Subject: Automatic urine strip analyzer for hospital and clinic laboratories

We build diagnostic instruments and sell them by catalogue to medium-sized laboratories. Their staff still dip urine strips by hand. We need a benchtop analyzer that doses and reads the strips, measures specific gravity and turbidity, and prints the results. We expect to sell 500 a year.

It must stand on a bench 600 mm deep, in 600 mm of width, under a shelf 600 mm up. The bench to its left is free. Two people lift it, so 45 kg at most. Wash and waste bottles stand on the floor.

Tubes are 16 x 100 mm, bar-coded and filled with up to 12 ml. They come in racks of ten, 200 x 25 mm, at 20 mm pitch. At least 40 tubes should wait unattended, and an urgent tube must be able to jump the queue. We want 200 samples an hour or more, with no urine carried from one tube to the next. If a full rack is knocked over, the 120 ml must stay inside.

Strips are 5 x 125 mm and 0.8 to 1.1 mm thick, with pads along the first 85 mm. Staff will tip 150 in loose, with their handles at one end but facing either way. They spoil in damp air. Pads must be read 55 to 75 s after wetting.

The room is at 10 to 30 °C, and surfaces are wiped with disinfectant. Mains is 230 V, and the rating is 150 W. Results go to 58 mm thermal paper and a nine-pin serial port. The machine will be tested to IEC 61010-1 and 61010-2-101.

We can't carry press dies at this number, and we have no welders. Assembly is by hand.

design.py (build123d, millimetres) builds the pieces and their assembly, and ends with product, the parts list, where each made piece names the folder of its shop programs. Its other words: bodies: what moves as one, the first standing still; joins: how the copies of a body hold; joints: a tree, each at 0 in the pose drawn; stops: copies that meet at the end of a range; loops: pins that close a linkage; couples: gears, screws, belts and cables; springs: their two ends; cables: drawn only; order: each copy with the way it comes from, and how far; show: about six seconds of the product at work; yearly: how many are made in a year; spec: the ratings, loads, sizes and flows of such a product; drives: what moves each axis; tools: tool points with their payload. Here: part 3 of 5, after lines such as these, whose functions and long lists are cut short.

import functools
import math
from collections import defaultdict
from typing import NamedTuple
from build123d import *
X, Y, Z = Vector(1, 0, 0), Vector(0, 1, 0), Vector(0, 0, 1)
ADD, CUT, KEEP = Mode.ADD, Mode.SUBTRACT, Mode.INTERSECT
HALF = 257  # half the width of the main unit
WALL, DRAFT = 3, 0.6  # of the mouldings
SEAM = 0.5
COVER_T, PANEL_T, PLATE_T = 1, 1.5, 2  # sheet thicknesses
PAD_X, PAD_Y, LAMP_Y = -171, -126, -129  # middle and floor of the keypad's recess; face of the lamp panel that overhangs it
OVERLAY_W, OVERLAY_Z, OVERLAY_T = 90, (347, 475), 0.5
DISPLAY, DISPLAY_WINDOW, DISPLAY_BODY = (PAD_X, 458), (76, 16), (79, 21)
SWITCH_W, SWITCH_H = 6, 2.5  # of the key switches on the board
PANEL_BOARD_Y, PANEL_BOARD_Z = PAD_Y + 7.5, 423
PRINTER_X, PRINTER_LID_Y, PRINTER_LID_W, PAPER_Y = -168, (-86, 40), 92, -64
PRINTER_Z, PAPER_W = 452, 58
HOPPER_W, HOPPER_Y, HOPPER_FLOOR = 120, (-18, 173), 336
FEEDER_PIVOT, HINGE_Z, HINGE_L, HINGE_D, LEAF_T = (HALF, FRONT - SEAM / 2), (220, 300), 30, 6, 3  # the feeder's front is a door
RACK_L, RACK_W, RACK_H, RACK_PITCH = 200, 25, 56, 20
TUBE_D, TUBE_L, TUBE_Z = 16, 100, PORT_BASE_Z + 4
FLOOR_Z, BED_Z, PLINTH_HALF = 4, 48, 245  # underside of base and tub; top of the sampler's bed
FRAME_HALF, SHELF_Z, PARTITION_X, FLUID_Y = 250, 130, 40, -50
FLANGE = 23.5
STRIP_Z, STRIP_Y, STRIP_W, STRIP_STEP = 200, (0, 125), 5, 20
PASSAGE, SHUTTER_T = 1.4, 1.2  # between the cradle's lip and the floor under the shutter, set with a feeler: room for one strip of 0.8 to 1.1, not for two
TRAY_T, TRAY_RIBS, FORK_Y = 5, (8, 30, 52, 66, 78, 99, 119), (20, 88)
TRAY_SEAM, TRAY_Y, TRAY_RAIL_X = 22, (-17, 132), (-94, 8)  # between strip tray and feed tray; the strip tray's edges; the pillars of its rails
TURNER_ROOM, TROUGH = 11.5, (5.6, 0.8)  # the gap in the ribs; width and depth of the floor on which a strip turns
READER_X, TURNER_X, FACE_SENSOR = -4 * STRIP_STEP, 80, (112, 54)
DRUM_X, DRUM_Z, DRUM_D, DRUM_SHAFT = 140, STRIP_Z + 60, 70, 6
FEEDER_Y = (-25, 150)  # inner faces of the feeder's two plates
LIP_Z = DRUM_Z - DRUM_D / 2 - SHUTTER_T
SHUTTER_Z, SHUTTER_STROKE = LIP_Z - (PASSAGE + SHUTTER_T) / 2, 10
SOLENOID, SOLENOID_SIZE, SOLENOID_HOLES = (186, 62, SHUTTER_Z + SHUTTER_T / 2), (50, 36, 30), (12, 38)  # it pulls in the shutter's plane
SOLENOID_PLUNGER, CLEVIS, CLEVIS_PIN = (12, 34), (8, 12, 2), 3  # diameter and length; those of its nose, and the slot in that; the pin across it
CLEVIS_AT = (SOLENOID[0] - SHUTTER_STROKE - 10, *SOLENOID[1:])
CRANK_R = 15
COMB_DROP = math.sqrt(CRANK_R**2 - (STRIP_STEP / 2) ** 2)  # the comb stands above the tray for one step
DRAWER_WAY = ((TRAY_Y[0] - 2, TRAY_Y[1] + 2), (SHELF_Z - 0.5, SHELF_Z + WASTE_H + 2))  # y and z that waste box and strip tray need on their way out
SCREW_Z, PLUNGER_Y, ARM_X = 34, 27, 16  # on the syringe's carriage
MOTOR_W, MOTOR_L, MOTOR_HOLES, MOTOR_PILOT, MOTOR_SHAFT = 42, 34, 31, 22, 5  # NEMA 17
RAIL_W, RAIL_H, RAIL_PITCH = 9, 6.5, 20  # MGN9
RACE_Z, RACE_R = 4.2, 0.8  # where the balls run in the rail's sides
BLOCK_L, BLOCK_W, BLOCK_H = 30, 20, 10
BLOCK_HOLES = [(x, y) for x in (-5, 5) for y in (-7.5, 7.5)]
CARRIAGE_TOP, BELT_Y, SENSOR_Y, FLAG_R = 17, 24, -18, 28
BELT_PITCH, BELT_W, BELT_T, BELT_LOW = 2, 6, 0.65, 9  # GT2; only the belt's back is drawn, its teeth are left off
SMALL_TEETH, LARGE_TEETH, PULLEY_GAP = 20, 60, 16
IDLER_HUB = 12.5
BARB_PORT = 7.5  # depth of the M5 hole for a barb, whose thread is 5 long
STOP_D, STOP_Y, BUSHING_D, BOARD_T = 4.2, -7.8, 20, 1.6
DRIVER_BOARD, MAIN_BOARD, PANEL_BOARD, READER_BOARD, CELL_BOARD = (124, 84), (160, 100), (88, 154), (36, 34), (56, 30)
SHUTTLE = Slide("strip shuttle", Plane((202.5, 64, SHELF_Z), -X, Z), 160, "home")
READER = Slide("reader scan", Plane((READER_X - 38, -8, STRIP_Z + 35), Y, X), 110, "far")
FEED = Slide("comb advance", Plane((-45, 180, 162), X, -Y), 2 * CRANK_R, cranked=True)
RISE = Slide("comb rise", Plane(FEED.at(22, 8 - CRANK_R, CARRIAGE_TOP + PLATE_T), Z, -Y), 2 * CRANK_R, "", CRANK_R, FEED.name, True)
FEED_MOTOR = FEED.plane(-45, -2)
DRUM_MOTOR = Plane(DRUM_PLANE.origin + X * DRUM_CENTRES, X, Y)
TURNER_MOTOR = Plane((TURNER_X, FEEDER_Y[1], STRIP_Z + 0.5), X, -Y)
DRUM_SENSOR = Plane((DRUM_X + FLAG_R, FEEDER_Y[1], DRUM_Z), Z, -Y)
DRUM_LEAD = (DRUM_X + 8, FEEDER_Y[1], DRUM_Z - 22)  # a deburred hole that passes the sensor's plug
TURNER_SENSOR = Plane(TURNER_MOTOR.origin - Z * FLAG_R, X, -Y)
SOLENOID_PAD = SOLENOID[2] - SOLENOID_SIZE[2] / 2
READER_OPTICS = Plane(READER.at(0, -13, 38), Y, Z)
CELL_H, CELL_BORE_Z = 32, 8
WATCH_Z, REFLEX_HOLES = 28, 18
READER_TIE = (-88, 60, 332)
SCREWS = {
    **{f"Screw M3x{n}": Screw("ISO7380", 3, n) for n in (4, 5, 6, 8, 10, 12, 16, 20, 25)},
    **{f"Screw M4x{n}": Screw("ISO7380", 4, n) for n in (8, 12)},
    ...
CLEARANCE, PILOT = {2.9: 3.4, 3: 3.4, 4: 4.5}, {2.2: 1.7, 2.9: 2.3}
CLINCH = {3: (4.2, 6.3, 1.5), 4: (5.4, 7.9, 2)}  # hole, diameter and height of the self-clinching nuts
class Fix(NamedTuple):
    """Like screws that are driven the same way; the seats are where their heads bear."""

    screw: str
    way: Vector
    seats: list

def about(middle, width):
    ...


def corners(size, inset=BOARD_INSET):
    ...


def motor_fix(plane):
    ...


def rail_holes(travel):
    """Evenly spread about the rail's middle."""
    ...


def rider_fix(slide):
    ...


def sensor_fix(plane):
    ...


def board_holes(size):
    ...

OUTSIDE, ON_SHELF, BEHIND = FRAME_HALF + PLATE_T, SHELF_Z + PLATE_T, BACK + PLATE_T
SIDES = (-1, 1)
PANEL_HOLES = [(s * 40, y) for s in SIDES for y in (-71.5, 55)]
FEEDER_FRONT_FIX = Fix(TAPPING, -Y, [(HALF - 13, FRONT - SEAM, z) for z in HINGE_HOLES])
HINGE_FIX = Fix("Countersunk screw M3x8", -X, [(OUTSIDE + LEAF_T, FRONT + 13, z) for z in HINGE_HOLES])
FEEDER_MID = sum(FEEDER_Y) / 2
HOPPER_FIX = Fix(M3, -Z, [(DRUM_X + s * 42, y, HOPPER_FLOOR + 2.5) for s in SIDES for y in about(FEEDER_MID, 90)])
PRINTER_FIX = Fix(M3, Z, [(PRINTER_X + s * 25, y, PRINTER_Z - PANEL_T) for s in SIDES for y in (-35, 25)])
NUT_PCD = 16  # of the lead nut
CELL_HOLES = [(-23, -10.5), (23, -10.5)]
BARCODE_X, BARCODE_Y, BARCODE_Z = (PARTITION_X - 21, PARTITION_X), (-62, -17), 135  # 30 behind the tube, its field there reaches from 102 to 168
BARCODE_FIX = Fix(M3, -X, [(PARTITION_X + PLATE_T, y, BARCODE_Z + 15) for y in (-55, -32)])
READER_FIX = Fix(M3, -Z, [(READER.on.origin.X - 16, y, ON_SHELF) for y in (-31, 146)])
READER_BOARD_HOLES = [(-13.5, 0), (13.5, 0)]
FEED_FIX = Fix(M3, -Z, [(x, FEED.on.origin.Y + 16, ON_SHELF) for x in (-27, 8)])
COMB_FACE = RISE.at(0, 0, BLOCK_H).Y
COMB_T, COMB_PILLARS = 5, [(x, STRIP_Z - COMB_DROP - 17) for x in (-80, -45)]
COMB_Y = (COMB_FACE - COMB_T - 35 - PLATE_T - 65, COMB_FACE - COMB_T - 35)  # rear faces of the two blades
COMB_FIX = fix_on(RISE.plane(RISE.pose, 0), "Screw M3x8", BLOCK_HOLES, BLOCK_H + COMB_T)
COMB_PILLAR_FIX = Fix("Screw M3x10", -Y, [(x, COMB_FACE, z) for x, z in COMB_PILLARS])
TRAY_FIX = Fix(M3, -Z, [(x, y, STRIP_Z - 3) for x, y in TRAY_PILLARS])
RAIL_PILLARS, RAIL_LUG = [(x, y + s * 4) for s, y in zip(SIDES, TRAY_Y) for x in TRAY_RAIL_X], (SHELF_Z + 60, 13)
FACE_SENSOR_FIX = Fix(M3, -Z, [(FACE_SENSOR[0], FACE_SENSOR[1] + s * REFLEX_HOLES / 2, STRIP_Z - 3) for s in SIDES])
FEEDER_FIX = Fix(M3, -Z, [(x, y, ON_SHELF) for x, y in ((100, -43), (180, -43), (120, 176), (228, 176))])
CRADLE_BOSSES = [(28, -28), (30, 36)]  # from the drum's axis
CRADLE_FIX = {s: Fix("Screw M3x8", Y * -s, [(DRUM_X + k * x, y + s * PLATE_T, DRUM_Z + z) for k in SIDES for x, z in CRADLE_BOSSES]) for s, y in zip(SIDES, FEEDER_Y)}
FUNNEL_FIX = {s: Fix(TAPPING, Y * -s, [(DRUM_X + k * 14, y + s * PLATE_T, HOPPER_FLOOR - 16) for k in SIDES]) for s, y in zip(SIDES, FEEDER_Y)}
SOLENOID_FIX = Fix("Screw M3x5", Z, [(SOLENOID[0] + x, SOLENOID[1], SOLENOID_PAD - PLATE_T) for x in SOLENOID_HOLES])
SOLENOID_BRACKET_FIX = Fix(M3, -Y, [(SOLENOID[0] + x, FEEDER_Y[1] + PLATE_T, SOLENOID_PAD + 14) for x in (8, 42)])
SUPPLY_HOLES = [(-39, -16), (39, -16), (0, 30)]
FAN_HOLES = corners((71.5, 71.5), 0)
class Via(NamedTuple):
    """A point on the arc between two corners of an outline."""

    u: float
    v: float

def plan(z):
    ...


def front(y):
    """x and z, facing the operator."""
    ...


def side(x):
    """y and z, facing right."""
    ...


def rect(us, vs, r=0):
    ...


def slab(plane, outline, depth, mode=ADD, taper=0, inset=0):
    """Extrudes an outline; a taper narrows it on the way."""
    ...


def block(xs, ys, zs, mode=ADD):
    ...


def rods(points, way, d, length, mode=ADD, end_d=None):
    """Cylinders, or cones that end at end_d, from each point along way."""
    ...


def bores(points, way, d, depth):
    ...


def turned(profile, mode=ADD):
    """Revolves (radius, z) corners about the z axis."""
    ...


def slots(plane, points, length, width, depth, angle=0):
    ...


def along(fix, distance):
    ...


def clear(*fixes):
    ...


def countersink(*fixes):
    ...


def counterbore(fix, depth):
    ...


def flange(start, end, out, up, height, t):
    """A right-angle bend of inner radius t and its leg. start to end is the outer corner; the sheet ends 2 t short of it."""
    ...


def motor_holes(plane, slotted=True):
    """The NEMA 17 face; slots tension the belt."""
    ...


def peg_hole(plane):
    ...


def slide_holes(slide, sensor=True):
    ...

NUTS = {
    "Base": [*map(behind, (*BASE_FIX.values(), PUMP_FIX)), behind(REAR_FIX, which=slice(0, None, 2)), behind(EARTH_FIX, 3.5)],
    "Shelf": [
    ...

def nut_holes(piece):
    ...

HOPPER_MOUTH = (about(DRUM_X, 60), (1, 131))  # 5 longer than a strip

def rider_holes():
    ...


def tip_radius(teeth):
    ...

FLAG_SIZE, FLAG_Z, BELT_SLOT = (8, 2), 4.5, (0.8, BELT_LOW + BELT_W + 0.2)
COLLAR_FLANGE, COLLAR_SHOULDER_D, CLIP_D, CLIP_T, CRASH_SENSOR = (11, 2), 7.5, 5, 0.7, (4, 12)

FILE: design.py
def make_plunger_arm():
    t, ys = PLATE_T, (-13, PLUNGER_Y + 7)
    with BuildPart() as arm:
        slab(plan(CARRIAGE_TOP), [(-10, ys[0], 2), (ARM_X - 2 * t, ys[0]), (ARM_X - 2 * t, ys[1]), (4, ys[1], 2), (-10, 13, 2)], t)
        flange((ARM_X, ys[0], CARRIAGE_TOP), (ARM_X, ys[1], CARRIAGE_TOP), X, Z, SCREW_Z + 13 - CARRIAGE_TOP, t)
        bores([(ARM_X, 0, SCREW_Z)], -X, 10.6, t)
        slots(side(ARM_X), [(0, SCREW_Z)], NUT_PCD + CLEARANCE[3], CLEARANCE[3], t)
        bores([(ARM_X, PLUNGER_Y, SCREW_Z)], -X, CLEARANCE[3], t)
        rider_holes()
    return arm.part


HEAD_H = 44


def make_syringe_head():
    """Joins the syringe's nose to the sample line above and the wash line at the side."""
    with BuildPart() as head:
        slab(plan(0), rect((-10, 10), (-14, 14), 2), HEAD_H)
        bores([(-10, 0, SCREW_Z)], X, 6.35, 8)  # 1/4-28
        bores([(10, 0, SCREW_Z)], -X, 5, BARB_PORT)
        bores([(-10, 0, SCREW_Z)], X, 2, 20)
        bores([(1, -14, SCREW_Z)], Y, 2, 14)
        bores([(1, -14, SCREW_Z)], Y, 5, BARB_PORT)
        bores([(0, y, 0) for y in (-9, 9)], Z, 3, 8)
    return head.part


GLASS_L, GLASS_Y, GLASS_Z = 44.5, (-6, 10), (0.5, 14.5)  # the glass stands clear of the panel
CELL_LAMPS, SPLIT_EYE, EYE_PITCH, SIDE_EYE, WARMTH_AT = ((-15, 0), (9, 0)), (-6, 0), 4.6, (9, 7.5), (1, -9.5)  # on the board
GLASS_ROOM = rect((-GLASS_L / 2, GLASS_L / 2 + 0.5), (GLASS_Y[0] - 0.1, GLASS_Y[1] + 0.1), 3.2)
DARK_ROOM, DARK_ROOM_H = rect((-18.5, -0.5), (-5.5, 5.5), 4.2), CELL_H - 4
CELL_BORES = [*[(at, 4, GLASS_Z[1]) for at in CELL_LAMPS], (SPLIT_EYE, 12, DARK_ROOM_H), (SIDE_EYE, 9, GLASS_Z[1]), (WARMTH_AT, 4, CELL_H - 3)]  # place, diameter and floor


def make_cell_block():
    """Holds the glass cell; the board is its lid,

    The glass lies on the pocket's floor and against its lower end, and is bonded there with epoxy; its upper end is free to grow.
    
     Turbidity: a facet turns what is scattered at right angles up to the third."""
    with BuildPart() as part:
        slab(plan(0), rect(about(0, CELL_BOARD[0]), about(0, CELL_BOARD[1]), 2), CELL_H)
        slab(plan(0), GLASS_ROOM, GLASS_Z[1], CUT)
        slab(plan(0), DARK_ROOM, DARK_ROOM_H, CUT)
        for at, d, floor in CELL_BORES:
            bores([(*at, floor)], Z, d, CELL_H - floor)
        bores([(-CELL_BOARD[0] / 2, 0, CELL_BORE_Z)], X, 5, CELL_BOARD[0])
        bores([(x, y, 0) for x, y in CELL_HOLES], Z, CLEARANCE[3], CELL_H)
    return part.part


# ---------------------------------------------------------------- strip feeder
DRUM_R = DRUM_D / 2
DRUM_INSIDE = (STRIP_Y[0] - 0.7, STRIP_Y[1] + 0.7)
SHUTTER_X, TONGUE_W = DRUM_X - 17, 10  # the shutter's left edge; the tongues that guide it in the plates
GUIDE_SLOT = ((SHUTTER_X, SHUTTER_X + TONGUE_W + SHUTTER_STROKE), (LIP_Z - PASSAGE - PLATE_T, LIP_Z))
OUTLET, LIP = 5, (3, 0.5)  # half the gap between the cradle's lips; the length of a lip's ramp, and its edge
POCKET_X, POCKET_BEVEL = about(DRUM_X - 2, STRIP_W + 1.2), (1.5, 0.5)
WIPER_T, WIPER_H, BAR_Z, BAR_W = 2, 15, (-25, -21), 8  # the rubber blade; the underside of the drum's bar and the middle of its round back
CRADLE_R, THROAT, FUNNEL_HALF = DRUM_R + 0.4, 23.5, 30.5  # the bore; half the width of the funnel at its foot and at its top


def feeder_plate(s, xs, foot):
    t, y = PLATE_T, FEEDER_Y[s > 0]
    slab(front(y), [(xs[0], SHELF_Z + 2 * t), (xs[1], SHELF_Z + 2 * t), (xs[1], 304, 4), (182, 304), (176, HOPPER_FLOOR - 1, 4), (104, HOPPER_FLOOR - 1, 4), (96, 304), *([(96, 228), (xs[0], 228, 4)] if xs[0] < 96 else [])], -s * t)
    flange((foot[0], y, SHELF_Z), (foot[1], y, SHELF_Z), -Z, Y * s, 25 + 8 * (s > 0), t)
    bores([(DRUM_X, y, DRUM_Z)], Y * s, 8, t)
    slab(front(y), rect(*GUIDE_SLOT), -s * t, CUT)
    clear(CRADLE_FIX[s], FUNNEL_FIX[s], FEEDER_FIX)


def make_feeder_front_plate():
    """Through its window a strip that has stuck under the shutter, or where it drops, is seen and drawn out from the door."""
    (left, right), step, low, web = (108, 184), GUIDE_SLOT[0][1] + 4, TRAY_LOW - 10, GUIDE_SLOT[1][0] - 3
    with BuildPart() as plate:
        feeder_plate(-1, (96, 196), (96, 196))
        slab(front(FEEDER_Y[0]), [(left, low, 4), (right, low, 4), (right, LIP_Z, 4), (step, LIP_Z, 2), (step, web, 2), (left, web, 4)], PLATE_T, CUT)
    return plate.part


def make_feeder_rear_plate():
    with BuildPart() as plate:
        feeder_plate(1, (54, 242), (110, 238))
        motor_holes(DRUM_MOTOR)
        motor_holes(TURNER_MOTOR, False)
        peg_hole(DRUM_SENSOR)
        bores([DRUM_LEAD], Y, 10, PLATE_T)
        peg_hole(TURNER_SENSOR)
        nut_holes("Feeder rear plate")
        clear(SOLENOID_BRACKET_FIX)
    return plate.part


def on_circle(r, x, s):
    return x, s * math.sqrt(r**2 - x**2)


def make_funnel_end():
    """Closes the funnel over one end of the drum and slopes into its trough. Drawn like the cheek, for the rear end."""
    top, plate, face, r = HOPPER_FLOOR - DRUM_Z, FEEDER_Y[1] - FEEDER_MID, DRUM_INSIDE[1] - FEEDER_MID, CRADLE_R + 0.1
    (x, z), mouth = on_circle(r, THROAT - 0.1, 1), HOPPER_MOUTH[1][1] - FEEDER_MID
    outline = [(FUNNEL_HALF - 0.1, top), (x, z), Via(0, r), (-x, z), (0.1 - FUNNEL_HALF, top)]
    screws = [(u - DRUM_X, plate, v - DRUM_Z) for u, _, v in FUNNEL_FIX[1].seats]
    with BuildPart() as end:
        slab(front(plate), outline, plate - face)
        slab(side(-40), [(face, r), (mouth, top), (face - 1, top), (face - 1, r)], 80, CUT)
        slab(front(plate), outline, plate - mouth - 2, CUT, inset=2.5)
        rods(screws, -Y, 7, plate - mouth - 1)
        bores(screws, -Y, PILOT[2.9], 10)
    return end.part

def make_cradle_cheek():
    """An extruded half of the trough in which the strips lie, with the funnel above. Drawn from the drum's axis.

    Its lip slopes down to the shutter, so that the wiper pushes a tilted strip up and out instead of pinching it.
    """
    wall, length, top, low = 2.5, FEEDER_Y[1] - FEEDER_Y[0], HOPPER_FLOOR - DRUM_Z, LIP_Z - DRUM_Z
    skin = CRADLE_R + wall
    inner = [(FUNNEL_HALF, top), on_circle(CRADLE_R, THROAT, 1), Via(CRADLE_R, 0), on_circle(CRADLE_R, OUTLET + LIP[0], -1), (OUTLET, low + LIP[1]), (OUTLET, low)]
    outer = [(math.sqrt(skin**2 - low**2), low), Via(skin, 0), on_circle(skin, THROAT + wall, 1), (32.6, top - 3, 2), (47, top - 3), (47, top)]
    with BuildPart() as cheek:
        slab(front(length / 2), inner + outer, length)
        rods([(x, -length / 2, z) for x, z in CRADLE_BOSSES], Y, 7.5, length)
        for s in SIDES:
            bores([(x, s * length / 2, z) for x, z in CRADLE_BOSSES], Y * -s, 3, 8)
        bores([(x - DRUM_X, y - FEEDER_MID, top) for x, y, z in HOPPER_FIX.seats], -Z, 3, 3)
    return cheek.part


DRUM_HUB, HUB_BORE = 13, 21


def drum_room(s):
    """Between the drum's discs, above or below the bar's middle."""
    with BuildPart() as room:
        slab(plan(BAR_Z[1]), rect((-70, 70), DRUM_INSIDE), s * 90, taper=-DRAFT)
    return room.part


def make_drum():
    """Two discs that hold the strips' ends, and a bar that swings the wiper through the heap. Drawn about its axis, y as in the machine."""
    (near, far), (y0, y1), (foot, back), half = FEEDER_Y, DRUM_INSIDE, BAR_Z, BAR_W / 2
    with BuildPart() as ends:
        for s in SIDES:
            slab(plan(0), rect((-40, 40), (y0 - WALL - 0.5, y1 + WALL + 0.5)), s * 40, taper=DRAFT)
    with BuildPart() as drum:
        rods([(0, near, 0)], Y, DRUM_D, far - near)
        add(ends.part, mode=KEEP)
        rods([(0, near + 1.2, 0)], Y, DRUM_HUB, far - near - 2.4)
        block(about(FLAG_R, 2), (y1 + 2, far - 4.5), about(0, 6))
        add([drum_room(s) for s in SIDES], mode=CUT)
        slab(front(y1 + 1), [(0.1 - half, foot), (half - 0.1, foot), (half, back), Via(0, back + half), (-half, back)], y1 - y0 + 2)
        slab(plan(WIPER_H - DRUM_R), rect(about(0, WIPER_T + 0.05), (y0 + 0.2, y1 - 0.2)), -WIPER_H / 2, CUT, -DRAFT)
        bores([(0, near, 0)], Y, DRUM_SHAFT - 0.05, HUB_BORE)
        bores([(0, far, 0)], -Y, DRUM_SHAFT - 0.05, HUB_BORE)
    return drum.part


def make_wiper():
    """Rubber of 60 Shore A, 10 free: it lays a strip flat in the shutter's pocket, and bends away at 0.9 N a mm from one that stands."""
    with BuildPart() as wiper:
        block(about(0, WIPER_T), (STRIP_Y[0] - 0.3, STRIP_Y[1] + 0.3), (-DRUM_R, WIPER_H - DRUM_R))
    return wiper.part


def make_shutter():
    """Its pocket takes one strip and draws it out under the lip, while its back shuts the outlet. The bevel slips under the next strip.

    If the face sensor then sees no strip go by, drum and shutter make their strokes again.
    Its lug floats on the pin in the plunger's nose, by 0.4 up and down and 1 to each side, so that neither bears on the other's guide.
    """
    t, (x, y, _), (near, far), (run, drop) = SHUTTER_T, CLEVIS_AT, FEEDER_Y, POCKET_BEVEL
    half = [(SHUTTER_X, PLATE_T + 1), (SHUTTER_X + TONGUE_W, PLATE_T + 1), (SHUTTER_X + TONGUE_W, -0.3), (x - 6, -0.3)]
    lug = [(x - 6, y - 7, 2), (x + 4.5, y - 7, 2), (x + 4.5, y + 7, 2), (x - 6, y + 7, 2)]
    (left, right), top = POCKET_X, SHUTTER_Z + t
    with BuildPart() as shutter:
        slab(plan(SHUTTER_Z), [(u, near - v) for u, v in half] + lug + [(u, far + v) for u, v in reversed(half)], t)
        slab(front(DRUM_INSIDE[1]), [(left, SHUTTER_Z), (right, SHUTTER_Z), (right, top), (left - run, top), (left, top - drop)], DRUM_INSIDE[1] - DRUM_INSIDE[0], CUT)
        slots(plan(SHUTTER_Z), [(x, y)], CLEVIS_PIN + 2, CLEVIS_PIN + 0.2, t, 90)
    return shutter.part


def make_pocket_floor():
    """Lies under the shutter, its tabs in the feeder's plates, and is coated with PTFE. The strip drops over its right edge."""
    (near, far), ((left, right), (low, _)) = FEEDER_Y, GUIDE_SLOT
    half = [(left - 2, -0.1), (left + 0.1, -0.1), (left + 0.1, PLATE_T + 1), (right - 0.1, PLATE_T + 1), (right - 0.1, -0.1), (DRUM_X + OUTLET, -0.1)]
    with BuildPart() as floor:
        slab(plan(low), [(u, near - v) for u, v in half] + [(u, far + v) for u, v in reversed(half)], PLATE_T)
    return floor.part


def make_solenoid_bracket():
    t, (left, right), near, low = PLATE_T, (SOLENOID[0], SOLENOID[0] + SOLENOID_SIZE[0]), SOLENOID[1] - SOLENOID_SIZE[1] / 2, SOLENOID_PAD - PLATE_T
    with BuildPart() as bracket:
        slab(plan(low), [(left, near, 3), (right, near, 3), (right, FEEDER_Y[1] - 2 * t), (left, FEEDER_Y[1] - 2 * t)], t)
        flange((left, FEEDER_Y[1], low), (right, FEEDER_Y[1], low), Y, Z, FLANGE, t)
        clear(SOLENOID_FIX)
        nut_holes("Solenoid bracket")
    return bracket.part


TURNER_T, TURNER_HUB, TURNER_Z, TURNER_SCREW_Z = 8, 7, (2.5, 18.5, 52), 7  # thickness; half the hub's width; the hub's two ends and the tip
TURNER_SLOT, TURNER_MOUTH, TURNER_SLOT_Z, TURNER_BORE = 1.5, 3.2, 23, 14.5
TURNER_BEVEL = TURNER_MOUTH / 2 / math.tan(math.radians(30))


def turner_outline(r=2.5):
    """Hub, spindle and home flag, seen from the side; r is the radius of the inside corners."""
    (foot, shoulder, tip), hub, (outer, inner) = TURNER_Z, TURNER_HUB, about(-FLAG_R, FLAG_SIZE[1])
    spindle = [(hub, foot, 1), (hub, shoulder, 1), (3, shoulder, r), (3, tip, 1), (-3, tip, 1), (-3, shoulder, r), (-hub, shoulder, 1)]
    flag = [(-hub, 14, r), (outer, 14, 1), (outer, FLAG_Z), (inner, FLAG_Z), (inner, 11, r), (-hub, 11, r), (-hub, foot, 1)]
    return spindle + flag


def make_turner():
    """A slotted spindle that turns a strip over by its handle; z runs along the motor's shaft.

    Its reamed bore centres it, and a set screw in its own metal bears on the shaft's flat. Bevels of 60 degrees lead the strip into the slot.
    """
    (foot, _, tip), half = TURNER_Z, TURNER_T / 2
    with BuildPart() as turner:
        slab(side(-half), turner_outline(), TURNER_T)
        for s in SIDES:
            with BuildSketch(Plane((s * half, 0, tip), Z, X * -s)) as mouth:
                SlotCenterToCenter(2 * (tip - TURNER_SLOT_Z), TURNER_MOUTH)
            extrude(mouth.sketch, TURNER_BEVEL - 0.1, taper=30, mode=CUT)
        block((-half, half), about(0, TURNER_SLOT), (TURNER_SLOT_Z, tip), CUT)
        bores([(0, 0, foot)], Z, MOTOR_SHAFT + 0.02, TURNER_BORE)
        rods([(0, 0, foot + TURNER_BORE)], Z, MOTOR_SHAFT + 0.02, 0.3 * MOTOR_SHAFT, CUT, 0)  # the drill's point
        bores([(0, 0, TURNER_SCREW_Z)], Y, 3, TURNER_HUB)
    return turner.part


def make_shuttle_fork():
    """Its two fingers push a strip along the tray."""
    x, top = SHUTTLE.on.origin.X - SHUTTLE.travel - STRIP_W / 2, STRIP_Z + 3 - SHELF_Z
    fingers = [SHUTTLE.on.origin.Y - y for y in FORK_Y]
    ys = (min(fingers) - 2.5, max(fingers) + 2.5)
    with BuildPart() as fork:
        slab(plan(CARRIAGE_TOP), [(-10, -13, 2), (10, ys[0], 2), (x - 4, ys[0]), (x - 4, ys[1]), (10, ys[1], 2), (-10, 13, 2)], PLATE_T)
        flange((x, ys[0], CARRIAGE_TOP), (x, ys[1], CARRIAGE_TOP), X, Z, 16, PLATE_T)
        for y, s in zip(ys, (1, -1)):
            slab(side(x), [(y, CARRIAGE_TOP + 16), (y + s * 14, CARRIAGE_TOP + 16), (y + s * 5, top - 14), (y + s * 5, top), (y, top)], -PLATE_T)
        rider_holes()
    return fork.part


# ---------------------------------------------------------------- reaction bed and reader
WHITE_CHIP = (READER_X, READER.on.origin.Y)
TRAY_X, RAMP = (READER_X - 8, 178), (31, 21)
TRAY_LOW, TRAY_BED = STRIP_Z - TRAY_T, STRIP_Z - TRAY_T + WALL


def strip_guides(xs, play):
    """Two ledges at the strips' ends; their bevels lead a falling strip in."""
    for y, s in zip(STRIP_Y, SIDES):
        profile = [(play, TRAY_BED), (play, STRIP_Z + 0.5), (2.4, STRIP_Z + 2.9), (3, STRIP_Z + 2.9), (3.1, TRAY_BED)]
        slab(side(xs[0]), [(y + s * u, z) for u, z in profile], xs[1] - xs[0])


def tray_openings(*more):
    for xs, ys in [*[((1, 168), about(y, 6.5)) for y in FORK_Y], *more]:
        slab(plan(STRIP_Z + 4), rect(xs, ys), -32, CUT, DRAFT)


def make_feed_tray():
    """The dry part of the track, from the drum through the turner.

    Its ribs stay level right up to the turner. There the strip's free end sinks into a trough, from whose floor one ramp of 15 degrees,
    without a step, lifts it onto the ribs again.
    """
    left, right, (y0, y1), (near, far) = TRAY_SEAM, TRAY_X[1], STRIP_Y, about(TURNER_X, TURNER_ROOM)
    (foot, back), floor, open_y = about(TURNER_X, TROUGH[0]), TRAY_BED - TROUGH[1], 96
    crest = foot - (foot - near) * (STRIP_Z - floor) / TROUGH[1]
    ears = [(right, y1 + 15, 3), (160, y1 + 15, 3), (160, y1 + 5, 2), (44, y1 + 5, 2), (44, y1 + 15, 3), (left, y1 + 15, 3)]
    feed_rib = rect((far, right - 1), (TRAY_BED, STRIP_Z))
    exit_rib = [(near, TRAY_BED), (crest, STRIP_Z), (left + 0.2, STRIP_Z), (left + 0.2, TRAY_BED)]
    with BuildPart() as tray:
        slab(plan(TRAY_LOW), [(left, y0 - 15, 2), (right, y0 - 15, 3), *ears], WALL, taper=DRAFT)
        for y in TRAY_RIBS:
            for rib in (feed_rib, exit_rib):
                slab(front(y + 1), rib, 2)
        for y in (FORK_Y[0] + 10, FORK_Y[1] - 10):  # these stiffen the tongue between the fork's slots
            slab(plan(TRAY_LOW), rect((left + 4, right - 1), about(y, 2)), -10, taper=DRAFT)
        strip_guides((left + 0.2, right - 1), 1)
        slab(front(open_y + 1), [(near, TRAY_BED), (foot, floor), (back, floor), (far, TRAY_BED)], open_y + 2 - y0, CUT)
        tray_openings(((near, far), (open_y, y1 + 8)))
        counterbore(TRAY_FIX, 3)
        counterbore(FACE_SENSOR_FIX, 3)
        bores([(*FACE_SENSOR, TRAY_LOW)], Z, 4.5, TRAY_T)
    return tray.part


def make_strip_tray():
    """The wet part of the track, from the dosing place past the reader to a ramp over the waste box.

    With the box out and the comb at home, a finger behind the ramp draws it out to the left, to be washed.
    """
    low, bed, brink, (y0, y1), (near, far), (run, drop) = TRAY_LOW, TRAY_BED, TRAY_X[0], STRIP_Y, TRAY_Y, RAMP
    outline = [(brink - run, y0 - 2, 2), (brink, y0 - 2), (brink, near, 1), (TRAY_SEAM, near, 4), (TRAY_SEAM, far, 4), (brink, far, 1), (brink, y1 + 2), (brink - run, y1 + 2, 2)]
    toe, fall, heel = brink - run + 1, drop * (run - 1) / run, TRAY_SEAM - 0.5
    rib = [(heel, bed - 1), (heel, STRIP_Z - 1), (heel - 5, STRIP_Z), (brink, STRIP_Z), (toe, STRIP_Z - fall), (toe, bed - fall - 1), (brink, bed - 1)]
    with BuildPart() as tray:
        slab(front(far + 2), [(TRAY_SEAM + 2, bed), (brink, bed), (brink - run, bed - drop), (brink - run, low - drop), (brink, low), (TRAY_SEAM + 2, low)], far - near + 4)
        slab(plan(low - drop), outline, drop + TRAY_T, KEEP, DRAFT)
        for y in TRAY_RIBS:
            slab(front(y + 1), rib, 2)
        strip_guides((brink + 1, heel), 1.4)
        tray_openings(*[((brink - 24, 12), about(y - PLATE_T / 2, 4.5)) for y in COMB_Y])
        block(about(WHITE_CHIP[0], 8.4), about(WHITE_CHIP[1], 8.4), (bed - 1, bed), CUT)
    return tray.part


def make_tray_rail():
    """The strip tray's edge slides in its groove. Drawn about that edge; the front one is the same piece turned over."""
    (left, right), half, lip = (TRAY_X[0], TRAY_RAIL_X[1] + 8), WALL / 2 + 0.3, 3
    with BuildPart() as rail:
        block((left, right), (-lip, 0), about(0, 9))
        block((TRAY_RAIL_X[0], right), (0, 5), about(0, 9))
        rods([(x, 4, -RAIL_LUG[1] / 2) for x in TRAY_RAIL_X], Z, 7.6, RAIL_LUG[1])
        slab(front(0), [(left, half + 1.5), (left + 8, half), (right, half), (right, -half), (left + 8, -half), (left, -half - 1.5)], lip, CUT)
        bores([(x, 4, -RAIL_LUG[1] / 2) for x in TRAY_RAIL_X], Z, CLEARANCE[3], RAIL_LUG[1])
    return rail.part


def make_white_reference():
    with BuildPart() as chip:
        block(about(0, 8), about(0, 8), (0, 3))
    return chip.part


def make_feed_plate():
    t, y = PLATE_T, FEED.on.origin.Y
    with BuildPart() as plate:
        slab(front(y), [(-114, SHELF_Z + 2 * t), (16, SHELF_Z + 2 * t), (16, 172, 4), (-50, 172, 4), (-62, 184, 4), (-114, 184, 4)], -t)
        flange((-35, y, SHELF_Z), (16, y, SHELF_Z), -Z, Y, FLANGE, t)
        slide_holes(FEED)
        nut_holes("Feed plate")
        motor_holes(FEED_MOTOR, False)
        clear(FEED_FIX)
    return plate.part


def make_cross_plate():
    """Rides on the comb's level guide and carries the upright one."""
    t, y = PLATE_T, FEED.on.origin.Y - CARRIAGE_TOP - PLATE_T
    x, z = FEED.on.origin.X, FEED.on.origin.Z
    (left, right), (low, top) = about(RISE.on.origin.X, 14), about(RISE.on.origin.Z + CRANK_R, 76)
    with BuildPart() as plate:
        slab(front(y), [(x - 10, z - 12, 2), (left, z - 12, 2), (left, low, 2), (right, low, 2), (right, top, 2), (left, top, 2), (left, z + 12, 2), (x - 10, z + 12, 2)], -t)
        slide_holes(RISE, False)
        nut_holes("Cross plate")
        clear(rider_fix(FEED))
    return plate.part


COMB_PIN = FEED_MOTOR.from_local_coords((-CRANK_R, 0, 0))


def make_comb_plate():
    """Rides on the upright guide; the crank's pin swings it round."""
    x, z = RISE.rider.position.X, RISE.rider.position.Z
    with BuildPart() as plate:
        slab(front(COMB_FACE), [(COMB_PIN.X - 8, COMB_PIN.Z - 8, 4), (x + 13, z - 11, 2), (x + 13, z + 16, 2), (COMB_PIN.X - 8, z + 16, 4)], COMB_T)
        clear(COMB_FIX, COMB_PILLAR_FIX)
        bores([(COMB_PIN.X, COMB_FACE, COMB_PIN.Z)], -Y, MOTOR_SHAFT + 0.3, COMB_T)
    return plate.part


def make_comb_blade():
    """Two of them lift all strips and set them down one step further on."""
    floor, first = STRIP_Z - COMB_DROP, -STRIP_STEP / 2 - CRANK_R
    notches = [first - STRIP_STEP * k for k in range(5)]
    teeth = [p for x in notches for p in ((x + 5, floor + 2.5), (x + 3, floor), (x - 3, floor), (x - 5, floor + 2.5))]
    (left, low), (right, _) = COMB_PILLARS
    with BuildPart() as blade:
        slab(front(0), [(notches[0] + 5, floor - 8), *teeth, (notches[-1] - 5, floor - 8), (left - 5, low - 5, 3), (right + 5, low - 5, 3)], PLATE_T)
        bores([(x, 0, z) for x, z in COMB_PILLARS], -Y, CLEARANCE[3], PLATE_T)
    return blade.part


def make_reader_bridge():
    """Stands over the waste box and carries the reader's guide."""
    t, x, low = PLATE_T, READER.on.origin.X, SHELF_Z + 2 * PLATE_T
    (near, far), (_, head) = DRAWER_WAY
    legs = ((near - 24, near), (far, far + 24))
    with BuildPart() as bridge:
        slab(side(x), [(legs[0][0], low), (legs[0][1], low), (legs[0][1], head, 1), (legs[1][0], head, 1), (legs[1][0], low), (legs[1][1], low), (legs[1][1], 284, 4), (legs[0][0] + 3, 284, 4), (legs[0][0], head)], -t)
        for near, far in legs:
            flange((x, near, SHELF_Z), (x, far, SHELF_Z), -Z, -X, FLANGE, t)
        (near, far), top = about(READER_TIE[1], 20), READER_TIE[2] + t
        block((x - t, x), (near, far), (284, top - 2 * t))
        flange((x - t, near, top), (x - t, far, top), Z, X, READER_TIE[0] + 10 - x + t, t)  # the head's cable is tied to it
        slots(plan(top), [(READER_TIE[0] + s * 3.5, READER_TIE[1]) for s in SIDES], 6, 2, t, 90)
        slide_holes(READER)
        nut_holes("Reader bridge")
        clear(READER_FIX)
    return bridge.part


READER_LAMPS = [(13 * math.cos(math.radians(a)), 13 * math.sin(math.radians(a))) for a in (225, 270, 315, 45, 135)]  # on the board
PAD_DROP = READER_OPTICS.origin.Z - STRIP_Z - 1.1  # from the board down to a pad
LENS, LENS_SEAT = (5, 2.5), 7.3  # diameter and thickness; its seat lies so far under the board


def make_reader_head():
    """Each lamp shines down a tunnel of its own onto the pad."""
    board = READER.on.to_local_coords(READER_OPTICS.origin)

    def under(u, v, drop=0):
        return board + (u, -drop, -v)

    with BuildPart() as head:
        slab(plan(CARRIAGE_TOP), rect((-12, 12), (-14, 12), 2), PLATE_T)
        block((-18, 18), (board.Y - 12, board.Y), (CARRIAGE_TOP, board.Z + 17))
        for u, v in READER_LAMPS:
            bores([under(u, v)], -Y, 4.2, 1.4)
            bores([under(u, v, 0.8)], under(0, 0, PAD_DROP) - under(u, v, 0.8), 3, 16)
        block(about(0, 9), (board.Y - 2.6, board.Y), about(board.Z, 6), CUT)
        for d, drop in ((1.8, 0), (4, 3.5), (LENS[0] + 0.2, LENS_SEAT)):
            bores([under(0, 0, drop)], -Y, d, 12)
        bores([under(*p) for p in READER_BOARD_HOLES], -Y, PILOT[2.9], 9)
        rider_holes()
    return head.part


# ---------------------------------------------------------------- boards
def board(size, holes):
    with BuildPart() as bare:
        slab(plan(0), rect(about(0, size[0]), about(0, size[1])), BOARD_T)
        bores([(x, y, 0) for x, y in holes], Z, 3.2, BOARD_T)
    return bare.part


def make_driver_board():
    return board(DRIVER_BOARD, board_holes(DRIVER_BOARD))


def make_main_board():
    return board(MAIN_BOARD, board_holes(MAIN_BOARD))


def make_panel_board():
    return board(PANEL_BOARD, PANEL_HOLES)


def make_reader_board():
    return board(READER_BOARD, READER_BOARD_HOLES)


def make_cell_board():
    return board(CELL_BOARD, CELL_HOLES)


# ---------------------------------------------------------------- bought: fasteners
def hexagon(z, flats, depth, mode=ADD):
    with BuildSketch(plan(z)) as drawn:
        RegularPolygon(flats / 2, 6, major_radius=False)
    extrude(drawn.sketch, depth, mode=mode)


def make_screw(name):
    standard, d, length = SCREWS[name]
    r, k = d / 2, d / 3
    shank = [(0, -length), (r - 0.35, -length), (r, 0.35 - length)]
    heads = {
        "ISO7380": ([(r, 0), (2.85 * k, 0), (2.85 * k, 0.3 * k), Via(2.15 * k, 1.15 * k), (1.25 * k, 1.65 * k), (0, 1.65 * k)], 1.65 * k, 2 if d == 3 else 2.5),
        "ISO4762": ([(r, 0), (2.75, 0), (2.75, 3), (0, 3)], 3, 2.5),
        "ISO10642": ([(r, -1.86), (3.36, 0), (0, 0)], 0, 2),
        "ISO4026": ([(r, 0), (0, 0)], 0, 1.5),
        "TAPPING": ([(r, 0), (0.95 * d, 0), (0.95 * d, 0.48 * d), (0.63 * d, 0.83 * d), (0, 0.83 * d)], 0.83 * d, 0.7 * d),
    }
    head, top, key = heads[standard]
    with BuildPart() as screw:
        turned(([(0, -length), (0.1 * d, -length), (r, 0.8 * d - length)] if standard == "TAPPING" else shank) + head)
        hexagon(top, key, -1.1, CUT)
    return screw.part


def make_ring(outer, bore, length):
    with BuildPart() as ring:
        rods([(0, 0, 0)], Z, outer, length)
        bores([(0, 0, 0)], Z, bore, length)
    return ring.part


def make_dowel(d, length):
    with BuildPart() as dowel:
        turned([(0, 0), (d / 2 - 0.3, 0), (d / 2, 0.3), (d / 2, length - 0.3), (d / 2 - 0.3, length), (0, length)])
    return dowel.part


def make_clip():
    with BuildPart() as clip:
        turned(rect((CLIP_D / 2, 5.5), (0, CLIP_T)))
        slab(plan(0), [(0, -2.05), (2.5, -2.05), (6, -3.5), (6, 3.5), (2.5, 2.05), (0, 2.05)], CLIP_T, CUT)
    return clip.part


def make_nut(d, flats, height):
    with BuildPart() as nut:
        hexagon(0, flats, height)
        bores([(0, 0, 0)], Z, d, height)
    return nut.part


def make_pillar(length):
    with BuildPart() as pillar:
        hexagon(0, 5.5, length)
        rods([(0, 0, 0)], -Z, 3, 5)
        bores([(0, 0, length)], -Z, 3, 9)
    return pillar.part


def make_foot():
    with BuildPart() as foot:
        rods([(0, 0, 0)], -Z, 20, FLOOR_Z, end_d=17.5)
    return foot.part


def make_bushing():
    with BuildPart() as bushing:
        r, under = BUSHING_D / 2, -PLATE_T - 0.1
        turned([(8.7, 1.5), (11.5, 1.5), (11.5, 0), (r - 0.1, 0), (r - 0.1, under), (r + 0.4, under), (r - 0.4, -5), (8.7, -5)])
        with Locations((0, 0, -2.5)), PolarLocations(r - 0.5, 6):
            Box(4, 2, 5, mode=CUT)
    return bushing.part


def make_clinch_nut(d):
    shank, body, height = CLINCH[d]
    with BuildPart() as nut:
        turned([(d / 2, -0.9), (shank / 2, -0.9), (shank / 2, 0), (body / 2, 0), (body / 2, height), (d / 2, height)])
    return nut.part


def make_earth_lugs():
    with BuildPart() as lugs:
        rods([(0, 0, 0)], Z, 8.5, 3.5)
        block((-16, -3), (-2, 2), (0, 3.5))
        bores([(0, 0, 0)], Z, 4.3, 3.5)
    return lugs.part


# ---------------------------------------------------------------- bought: drive parts
SHAFT_FLAT = 2


def make_motor():
    """Its face lies one plate below z = 0."""
    face, rear = -PLATE_T, -PLATE_T - MOTOR_L
    with BuildPart() as motor:
        block(about(0, MOTOR_W), about(0, MOTOR_W), (rear, face))
        chamfer(motor.edges().filter_by(Axis.Z), 3.5)
        rods([(0, 0, face)], Z, MOTOR_PILOT, PLATE_T)
        block((-8, 8), (MOTOR_W / 2, MOTOR_W / 2 + 5), (rear + 1, rear + 8))
        bores([(0, 0, 0)], -Z, MOTOR_SHAFT + 0.1, 10)
        bores([(0, 0, face - 6)], -Z, 24.4, MOTOR_L - 10)
        bores([(x, y, face) for x, y in corners((MOTOR_HOLES, MOTOR_HOLES), 0)], -Z, 3, 4.5)
    return motor.part


def make_rotor():
    with BuildPart() as rotor:
        turned([(0, -31.9), (12, -31.9), (12, -8.1), (MOTOR_SHAFT / 2, -8.1), (MOTOR_SHAFT / 2, 16), (0, 16)])
        block((SHAFT_FLAT, 3), (-3, 3), (1, 16), CUT)
    return rotor.part


def make_lead_screw():
    with BuildPart() as screw:
        turned([(0, -31.9), (12, -31.9), (12, -8.1), (MOTOR_SHAFT / 2, -8.1), (MOTOR_SHAFT / 2, 0.5), (4, 0.5), (4, 82), (0, 82)])
    return screw.part


def make_lead_nut():
    with BuildPart() as nut:
        turned([(4.05, -4.5), (11, -4.5), (11, 0), (5.1, 0), (5.1, 10), (4.05, 10)])
        bores([(x, 0, 0) for x in about(0, NUT_PCD)], -Z, 3, 4.5)
    return nut.part


def make_rail(travel):
    with BuildPart() as rail:
        block((-BLOCK_L / 2, travel + BLOCK_L / 2), about(0, RAIL_W), (0, RAIL_H))
        bores([(-BLOCK_L / 2, y, RACE_Z) for y in about(0, RAIL_W)], X, 2 * RACE_R + 0.1, travel + BLOCK_L)
        bores([(x, 0, 0) for x in rail_holes(travel)], Z, 3.5, RAIL_H)
        bores([(x, 0, 3) for x in rail_holes(travel)], Z, 6, RAIL_H)
    return rail.part


def make_guide_block():
    with BuildPart() as part:
        block(about(0, BLOCK_L), about(0, BLOCK_W), (2, BLOCK_H))
        block(about(0, BLOCK_L), about(0, RAIL_W + 0.1), (0, RAIL_H + 0.05), CUT)
        rods([(-BLOCK_L / 2, y, RACE_Z) for y in about(0, RAIL_W)], X, 2 * RACE_R, BLOCK_L)
        bores([(x, y, BLOCK_H) for x, y in BLOCK_HOLES], -Z, 3, 3.5)
    return part.part


def make_pulley(teeth, bore, hub, foot):
    r, (low, high) = tip_radius(teeth), (BELT_LOW - 0.5, BELT_LOW + BELT_W + 0.5)
    with BuildPart() as pulley:
        turned([(bore / 2, foot), (hub / 2, foot), *([(hub / 2, low - 1)] if hub / 2 != r + 1.9 else []), (r + 1.9, low - 1), (r + 1.9, low), (r, low), (r, high), (r + 1.9, high), (r + 1.9, high + 1), (bore / 2, high + 1)])
        with Locations((0, 0, (low + high) / 2)), PolarLocations(r, teeth):
            Box(1.5, 1.1, high - low, mode=CUT)
        bores([(0, 0, (foot + low - 1) / 2)], X, 3, hub / 2)
    return pulley.part


def make_idler():
    r, (low, high) = tip_radius(SMALL_TEETH), (BELT_LOW - 0.5, BELT_LOW + BELT_W + 0.5)
    with BuildPart() as idler:
        turned([(3.05, low - 1), (8, low - 1), (8, low), (r, low), (r, high), (8, high), (8, high + 1), (3.05, high + 1)])
    return idler.part


def make_idler_hub():
    with BuildPart() as hub:
        turned([(1.6, 0), (4, 0), (4, BELT_LOW - 1.7), (3, BELT_LOW - 1.7), (3, IDLER_HUB), (1.6, IDLER_HUB)])
    return hub.part


def make_belt(centres, teeth=SMALL_TEETH):
    """From a small pulley at the origin to another at x = centres."""
    with BuildPart() as belt:
        for grow, mode in ((BELT_T, ADD), (0, CUT)):
            a, b = tip_radius(SMALL_TEETH) + grow, tip_radius(teeth) + grow
            sin = (b - a) / centres
            cos = math.sqrt(1 - sin**2)
            slab(plan(BELT_LOW), [(-a * sin, a * cos), Via(-a, 0), (-a * sin, -a * cos), (centres - b * sin, -b * cos), Via(centres + b, 0), (centres - b * sin, b * cos)], BELT_W, mode)
    return belt.part


def make_drum_bush():
    with BuildPart() as bush:
        turned([(3.03, -1), (6, -1), (6, 0), (4.01, 0), (4.01, 4), (3.03, 4)])
    return bush.part


def make_home_sensor():
    with BuildPart() as sensor:
        block((-3, 3), (-6.5, 6.5), (0, 9.5))
        block((-3, 3), (-2, 2), (3, 9.5), CUT)
        block((-12, -3), (-4, 4), (0, 2))
        rods([(0, 0, 0)], -Z, 2, 1.5)
        bores([(-8, 0, 0)], Z, 3.2, 2)
    return sensor.part


def make_reflex_sensor():
    """Looks along z from its mounting face."""
    with BuildPart() as sensor:
        block((-12.5, 12.5), (-3.5, 3.5), (-5.5, 0))
        bores([(x, 0, 0) for x in about(0, REFLEX_HOLES)], -Z, 3, 5.5)
        bores([(0, 0, 0)], -Z, 3.6, 0.6)
    return sensor.part


def make_solenoid():
    """At the start of its stroke it pulls 5 N cold and 3 N hot, against its own spring of 1.2 N and about 0.5 N of friction."""
    (length, w, h), (d, reach) = SOLENOID_SIZE, SOLENOID_PLUNGER
    with BuildPart() as solenoid:
        block((0, length), about(0, w), about(0, h))
        bores([(0, 0, 0)], X, d + 0.1, reach - 2)
        bores([(x, 0, -h / 2) for x in SOLENOID_HOLES], Z, 3, 4)
    return solenoid.part


def make_solenoid_plunger():
    """Its coned pole and the spring behind it are left off."""
    (d, length), (nose_d, nose, slot), shoulder = SOLENOID_PLUNGER, CLEVIS, -SHUTTER_STROKE - 2
    with BuildPart() as plunger:
        rods([(shoulder, 0, 0)], X, d, length)
        rods([(shoulder, 0, 0)], -X, nose_d, nose)
        block((shoulder - nose, shoulder - 2), about(0, nose_d), about(0, slot), CUT)
        bores([(CLEVIS_AT[0] - SOLENOID[0], 0, -nose_d / 2)], Z, CLEVIS_PIN, nose_d)
    return plunger.part


# ---------------------------------------------------------------- bought: fluidics and electrics
def make_syringe_barrel():
    """Its shoulder is at z = 0."""
    with BuildPart() as barrel:
        turned([(5.2, -46), (7, -46), (7, 0), (3.175, 0), (3.175, 7), (0.75, 7), (0.75, -6), (5.2, -6)])
    return barrel.part


def make_syringe_plunger():
    with BuildPart() as plunger:
        turned([(1.5, 0), (5, 0), (5, 7), (2.5, 7), (2.5, 49), (5.15, 49), (5.15, 56), (0, 56), (0, 5.5), (1.5, 5.5)])
    return plunger.part


BARB_L = 11


def make_barb():
    with BuildPart() as barb:
        hexagon(0, 7, 3)
        turned([(0, -5), (2.5, -5), (2.5, 3), (1.3, 3), (1.3, 8), (1.8, 8), (1.1, BARB_L), (0, BARB_L)])
        bores([(0, 0, -5)], Z, 1.5, BARB_L + 5)
    return barb.part


OVERFLOW_L, RELIEF_L = 14, 22


def make_overflow_barb():
    with BuildPart() as barb:
        hexagon(0, 10, 3)
        turned([(0, -7), (4, -7), (4, 3), (2.6, 3), (2.6, 10), (3.1, 10), (2.4, OVERFLOW_L), (0, OVERFLOW_L)])
        bores([(0, 0, -7)], Z, 4, OVERFLOW_L + 7)
    return barb.part


def make_relief_valve():
    with BuildPart() as valve:
        hexagon(0, 8, RELIEF_L - 8)
        turned([(0, -5), (2.5, -5), (2.5, 0), (1.3, 0), (1.3, RELIEF_L - 3), (1.8, RELIEF_L - 3), (1.1, RELIEF_L), (0, RELIEF_L)])
    return valve.part


def make_bulkhead_fitting():
    with BuildPart() as fitting:
        hexagon(0, 12, 3)
        turned([(0, -16), (2.6, -16), (2.6, -8), (4, -8), (4, 3), (2.6, 3), (2.6, 12), (0, 12)])
        bores([(0, 0, -16)], Z, 4, 28)
    return fitting.part


def make_valve():
    with BuildPart() as valve:
        block((-8, 8), (-14.5, 14.5), (0, 3))
        block((-8, 8), (-7.5, 7.5), (3, 18))
        rods([(0, 0, 18)], Z, 15, 24)
        rods([(8, y, 11) for y in (-4, 4)], X, 2.4, 6)
        rods([(-8, 0, 11)], -X, 2.4, 6)
        bores([(0, y, 0) for y in (-11, 11)], Z, CLEARANCE[3], 3)
    return valve.part


def make_pump():
    with BuildPart() as pump:
        block((-15, 12), (-15, 15), (0, 32))
        block((12, 28), (-25, 25), (0, 2))
        rods([(12, 0, 17)], X, 27, 46)
        rods([(-5, y, 32) for y in (-7, 7)], Z, 4, 9)
        bores([(20, y, 0) for y in (-20, 20)], Z, CLEARANCE[3], 2)
    return pump.part


def make_flow_cell():
    """Its prism, lens, mirror and facet are left off."""
    with BuildPart() as cell:
        slab(plan(GLASS_Z[0]), rect(about(0, GLASS_L), GLASS_Y, 3.2), GLASS_Z[1] - GLASS_Z[0])
        bores([(-GLASS_L / 2, 0, CELL_BORE_Z)], X, 2, GLASS_L)
    return cell.part


def make_cell_seal():
    with BuildPart() as ring:
        Torus(1.5, 0.5)
    return ring.part


def make_reader_lens():
    d, t = LENS
    with BuildPart() as lens:
        turned([(0, 0), Via(d / 4, 0.2), (d / 2, 0.9), (d / 2, t), (0, t)])
    return lens.part


def make_supply():
    with BuildPart() as supply:
        block((-80, 79), (-48, 49), (0, 30))
        block((64, 79), (-48, 20), (16, 30), CUT)
        slots(plan(30), [(-68 + 9 * k, 0) for k in range(14)], 76, 4, 1, 90)
        bores([(x, y, 0) for x, y in SUPPLY_HOLES], Z, 3, 5)
    return supply.part


def make_inlet():
    """Fused, switched and filtered; the flange's back is at z = 0."""
    with BuildPart() as inlet:
        slab(plan(0), rect((-24, 24), (-28, 28), 4), 3)
        slab(plan(0), rect((-13.7, 13.7), (-23.7, 23.7), 2), -34)
        slab(plan(3), [(-12, -20), (12, -20), (12, -9), (7, -4), (-7, -4), (-12, -9)], -16, CUT)
        block((-9, 9), (8, 20), (3, 6))
        bores([(x, 0, 0) for x in (-20, 20)], Z, CLEARANCE[3], 3)
    return inlet.part


def make_serial_port():
    with BuildPart() as port:
        block((-15.5, 15.5), (-6.2, 6.2), (-5, 0))
        block((-9, 9), (-5, 5), (-12, -5))
        slab(plan(0), rect((-8.5, 8.5), (-4.2, 4.2), 2), 6)
        slab(plan(1), rect((-8, 8), (-3.7, 3.7), 1.5), 5, CUT)
        bores([(x, 0, 0) for x in (-12.5, 12.5)], -Z, 3, 5)
    return port.part


def make_fan_frame():
    with BuildPart() as frame:
        slab(plan(0), rect((-40, 40), (-40, 40), 4), -25)
        bores([(0, 0, 0)], -Z, 76, 25)
        block((-39, 39), (-2, 2), (-3, 0))
        block((-2, 2), (-39, 39), (-3, 0))
        turned([(0, 0), (15, 0), (15, -3), (4, -3), (4, -20), (0, -20)])
        bores([(x, y, 0) for x, y in FAN_HOLES], -Z, 4, 25)
    return frame.part


def make_fan_wheel():
    with BuildPart() as wheel:
        turned([(4.05, -3.5), (15, -3.5), (15, -23), (0, -23), (0, -20.1), (4.05, -20.1)])
        with Locations((0, 0, -13)), PolarLocations(25, 7):
            Box(22, 1.2, 18, rotation=(50, 0, 0))
    return wheel.part


def make_barcode_reader():
    with BuildPart() as reader:
        block(BARCODE_X, BARCODE_Y, about(BARCODE_Z, 44))
        block(about(sum(BARCODE_X) / 2, 15), (BARCODE_Y[0], BARCODE_Y[0] + 1), about(BARCODE_Z, 38), CUT)
        bores(along(BARCODE_FIX, PLATE_T), -X, 3, 5)
    return reader.part

ROLL = (-12, 27, 22)  # y and height of the paper roll's axis, and its radius
PAPER_T = 0.3


def make_printer():
    with BuildPart() as printer:
        block((-38, 38), (-80, 34), (0, 52))
        bores([(-PAPER_W / 2 - 1, *ROLL[:2])], X, 2 * ROLL[2] + 2, PAPER_W + 2)
        block(about(0, PAPER_W + 2), (ROLL[0] - ROLL[2] - 1, ROLL[0] + ROLL[2] + 1), (ROLL[1], 52), CUT)
        block(about(0, PAPER_W + 2), (PAPER_Y - PAPER_T, PAPER_Y), (ROLL[1] + ROLL[2] - 3, 52), CUT)
        bores([(x - PRINTER_X, y, 0) for x, y, z in PRINTER_FIX.seats], Z, 3, 5)
    return printer.part


def make_paper_roll():
    y, z, r = ROLL[0], ROLL[1] - 1, ROLL[2]
    with BuildPart() as roll:
        rods([(-PAPER_W / 2, y, z)], X, 2 * r, PAPER_W)
        bores([(-PAPER_W / 2, y, z)], X, 12, PAPER_W)
    return roll.part


def make_printout():
    """The printed slip that stands in the printer's mouth and curls over the lid."""
    t, low = PAPER_T, ROLL[1] + ROLL[2] - 3
    outer = [(PAPER_Y - t, low), (PAPER_Y - t, 68), Via(PAPER_Y + 22, 90 + t), (PAPER_Y + 42 + t, 76)]
    inner = [(PAPER_Y + 42, 76), Via(PAPER_Y + 22, 90), (PAPER_Y, 68), (PAPER_Y, low)]
    with BuildPart() as slip:
        slab(side(-PAPER_W / 2), outer + inner, PAPER_W)
    return slip.part


def make_key_switch():
    with BuildPart() as switch:
        block(about(0, SWITCH_W), about(0, SWITCH_W), (0, SWITCH_H - 0.5))
        rods([(0, 0, 0)], Z, 3, SWITCH_H)
    return switch.part


def make_display():
    with BuildPart() as display:
        block(about(0, DISPLAY_BODY[0]), about(0, DISPLAY_BODY[1]), (0, PANEL_BOARD_Y - PAD_Y - OVERLAY_T - 0.1))
    return display.part


def make_switch_body():
    with BuildPart() as body:
        slab(plan(0), rect((-9.5, 9.5), (-9.5, 9.5), 1), 5)
        rods([(0, 0, 0)], -Z, 16, 9)
        rods([(0, 0, -9)], -Z, 13, 14)
        block((-7, 7), (-7, 7), (2, 5), CUT)
    return body.part


def make_switch_lens():
    with BuildPart() as lens:
        block((-6.95, 6.95), (-6.95, 6.95), (2, 7))
    return lens.part


def make_door_catch():
    with BuildPart() as catch:
        block((-15, 15), (0, 20), (0, 16))
        bores([(s * 10, 10, 0) for s in SIDES], Z, 3, 5.5)
    return catch.part


def make_fixed_leaf():
    """Drawn about the middle of its pin."""
    r, (near, far), xs = HINGE_D / 2, about(0, HINGE_L), (OUTSIDE - HALF, OUTSIDE - HALF + LEAF_T)
    with BuildPart() as leaf:
        block(xs, (0, 20), (near, far))
        rods([(0, 0, near)], Z, HINGE_D, HINGE_L)
        block((-6, r), (-r, r + 0.2), about(0, HINGE_L / 2), CUT)
        rods([(0, 0, near)], Z, 3, HINGE_L)
        countersink(HINGE_FIX._replace(seats=[Vector(p) - (*FEEDER_PIVOT, HINGE_Z[0]) for p in HINGE_FIX.seats[:2]]))
    return leaf.part


def make_door_leaf():
    r, ys, knuckle = HINGE_D / 2, (-SEAM / 2 - LEAF_T, -SEAM / 2), HINGE_L / 2 - 0.1
    with BuildPart() as leaf:
        block((-18, -r - 0.2), ys, about(0, HINGE_L))
        block((-18, 0), ys, about(0, knuckle))
        rods([(0, 0, -knuckle / 2)], Z, HINGE_D, knuckle)
        bores([(0, 0, -knuckle / 2)], Z, 3.05, knuckle)
        clear(FEEDER_FRONT_FIX._replace(seats=[Vector(p) - (*FEEDER_PIVOT, HINGE_Z[0]) for p in FEEDER_FRONT_FIX.seats[:2]]))
    return leaf.part


def make_rack():
    places = [RACK_PITCH * (k - 4.5) for k in range(10)]
    with BuildPart() as rack:
        slab(plan(0), rect(about(0, RACK_L), about(0, RACK_W), 2), 12)
        slab(plan(0), rect(about(0, RACK_L), about(0, RACK_W - 3), 1.5), RACK_H - 3)
        with Locations(*[(x + RACK_PITCH / 2, 0, RACK_H - 1) for x in places[:-1]]):
            Box(9, 14, 5)
        bores([(x, 0, 3) for x in places], Z, TUBE_D + 1, RACK_H)
        with Locations(*[(x, -RACK_W / 2, 30) for x in places]):
            Box(11, 16, 36, mode=CUT)
        with Locations(*[(x, RACK_W / 2, 12) for x in places]):  # toward the bar-code reader the slots are open to the top
            Box(7, 16, RACK_H, align=(Align.CENTER, Align.CENTER, Align.MIN), mode=CUT)
    return rack.part


def make_tube():
    r = TUBE_D / 2
    with BuildPart() as tube:
        turned([(0, 0), Via(r * 0.6, r * 0.2), (r, r), (r, TUBE_L), (r - 1, TUBE_L), (r - 1, r), Via((r - 1) * 0.6, r - (r - 1) * 0.8), (0, 1)])
    return tube.part

# ---------------------------------------------------------------- where the copies stand, and in which order they go in
PLACES, BODIES = defaultdict(list), defaultdict(list, frame=[])
JOINS, JOINTS, STOPS, COUPLES, LOOPS, DRIVES, SPRINGS, ORDER = [], [], [], [], [], [], [], []
MOTOR_TORQUE, MOTOR_PEAK = 0.2, 0.28  # N m running and holding, at 1.3 A


def copies(piece, places, body="frame"):
    names = [f"{piece}-{len(PLACES[piece]) + k + 1}" for k in range(len(places))]
    PLACES[piece] += [p.location if isinstance(p, Plane) else p for p in places]
    BODIES[body] += names
    return names


def copy(piece, place=Location(), body="frame"):
    return copies(piece, [place], body)[0]


def placed(piece, shape):
    return [place * shape for place in PLACES[piece]]


def put(names, way=Z, travel=40):
    """A step of assembly; way is where the copies come from."""
    return {"put": names if isinstance(names, list) else [names], "from": way, "travel": travel}


def fit(piece, way=Z, travel=40, place=Location(), body="frame"):
    return put(copy(piece, place, body), way, travel)


def drive(fix, body="frame"):
    names = copies(fix.screw, [Plane(tuple(p), z_dir=-fix.way) for p in fix.seats], body)
    return put(names, -fix.way, SCREWS[fix.screw].length + 2)


def group(name, steps, way=Z, travel=60):
    """Builds a unit aside, and gives the step that puts it in."""
    ORDER.append({"group": name, "steps": steps})
    return put("@" + name, way, travel)


def joined(step, host, how="press"):
    JOINS.extend([name, host, how] for name in step["put"])
    return step


# Standoffs and nuts are self-clinching, and hardened where the sheet is stainless: the sheet flows into a groove under their heads,
# before any paint goes on. They stand here as pressed in at assembly
def pressed(piece, points, way, host, body="frame"):
    """Self-clinching standoffs, from the sheet's far face along way."""
    return joined(put(copies(piece, [Plane(tuple(p), z_dir=way) for p in points], body), -way, 15), host)


def with_nuts(piece, body="frame"):
    """A sheet, and its self-clinching nuts, face by face."""
    start, faces = first(piece, body=body), defaultdict(list)
    for d, way, points in NUTS[piece]:
        faces[tuple(round(c) for c in way)] += copies(f"Clinch nut M{d}", [Plane(p, z_dir=way) for p in points], body)
    return [start, *[joined(put(nuts, way, 3), start["put"][0]) for way, nuts in faces.items()]]


def bushings(points, way, host):
    return joined(put(copies("Bushing", [Plane(p, z_dir=way) for p in points]), way, 10), host, "snap")


def feet(points, host):
    return joined(put(copies("Foot", [Pos(x, y, FLOOR_Z) for x, y in points]), -Z, 10), host, "glue")


def pillars(piece, points, z, way):
    return put(copies(piece, [Plane((x, y, z), z_dir=way) for x, y in points]), way, 10)


def hinge(name, on, at, axis, **more):
    JOINTS.append({"name": name, "type": "hinge", "on": on, "moves": name, "at": at, "axis": axis, **more})


def set_screw(plane, z, body, tip=SHAFT_FLAT):
    name = "Set screw M3x5"
    return drive(Fix(name, -plane.x_dir, [plane.from_local_coords((tip + SCREWS[name].length, 0, z))]), body)


def home_sensor(plane, body="frame"):
    return [fit("Home sensor", plane.z_dir, 12, plane, body), drive(sensor_fix(plane), body)]


def motor(plane, name, base="frame", pulley=False, shaft=None):
    """Puts a motor to its plate, with its pulley already on the shaft. Gives the steps, and stator, rotor and pulley."""
    parts = [copy("Motor", plane, base), copy("Rotor", shaft or plane, name)]
    step = put(parts, -plane.z_dir, 25)
    if pulley:
        parts.append(copy("Pulley", plane, name))
        step = group(name + " with pulley", [{"put": parts[:2]}, put(parts[2], plane.z_dir, 20), set_screw(plane, 4, name)], -plane.z_dir, 25)
    return [step, drive(motor_fix(plane), base)], parts
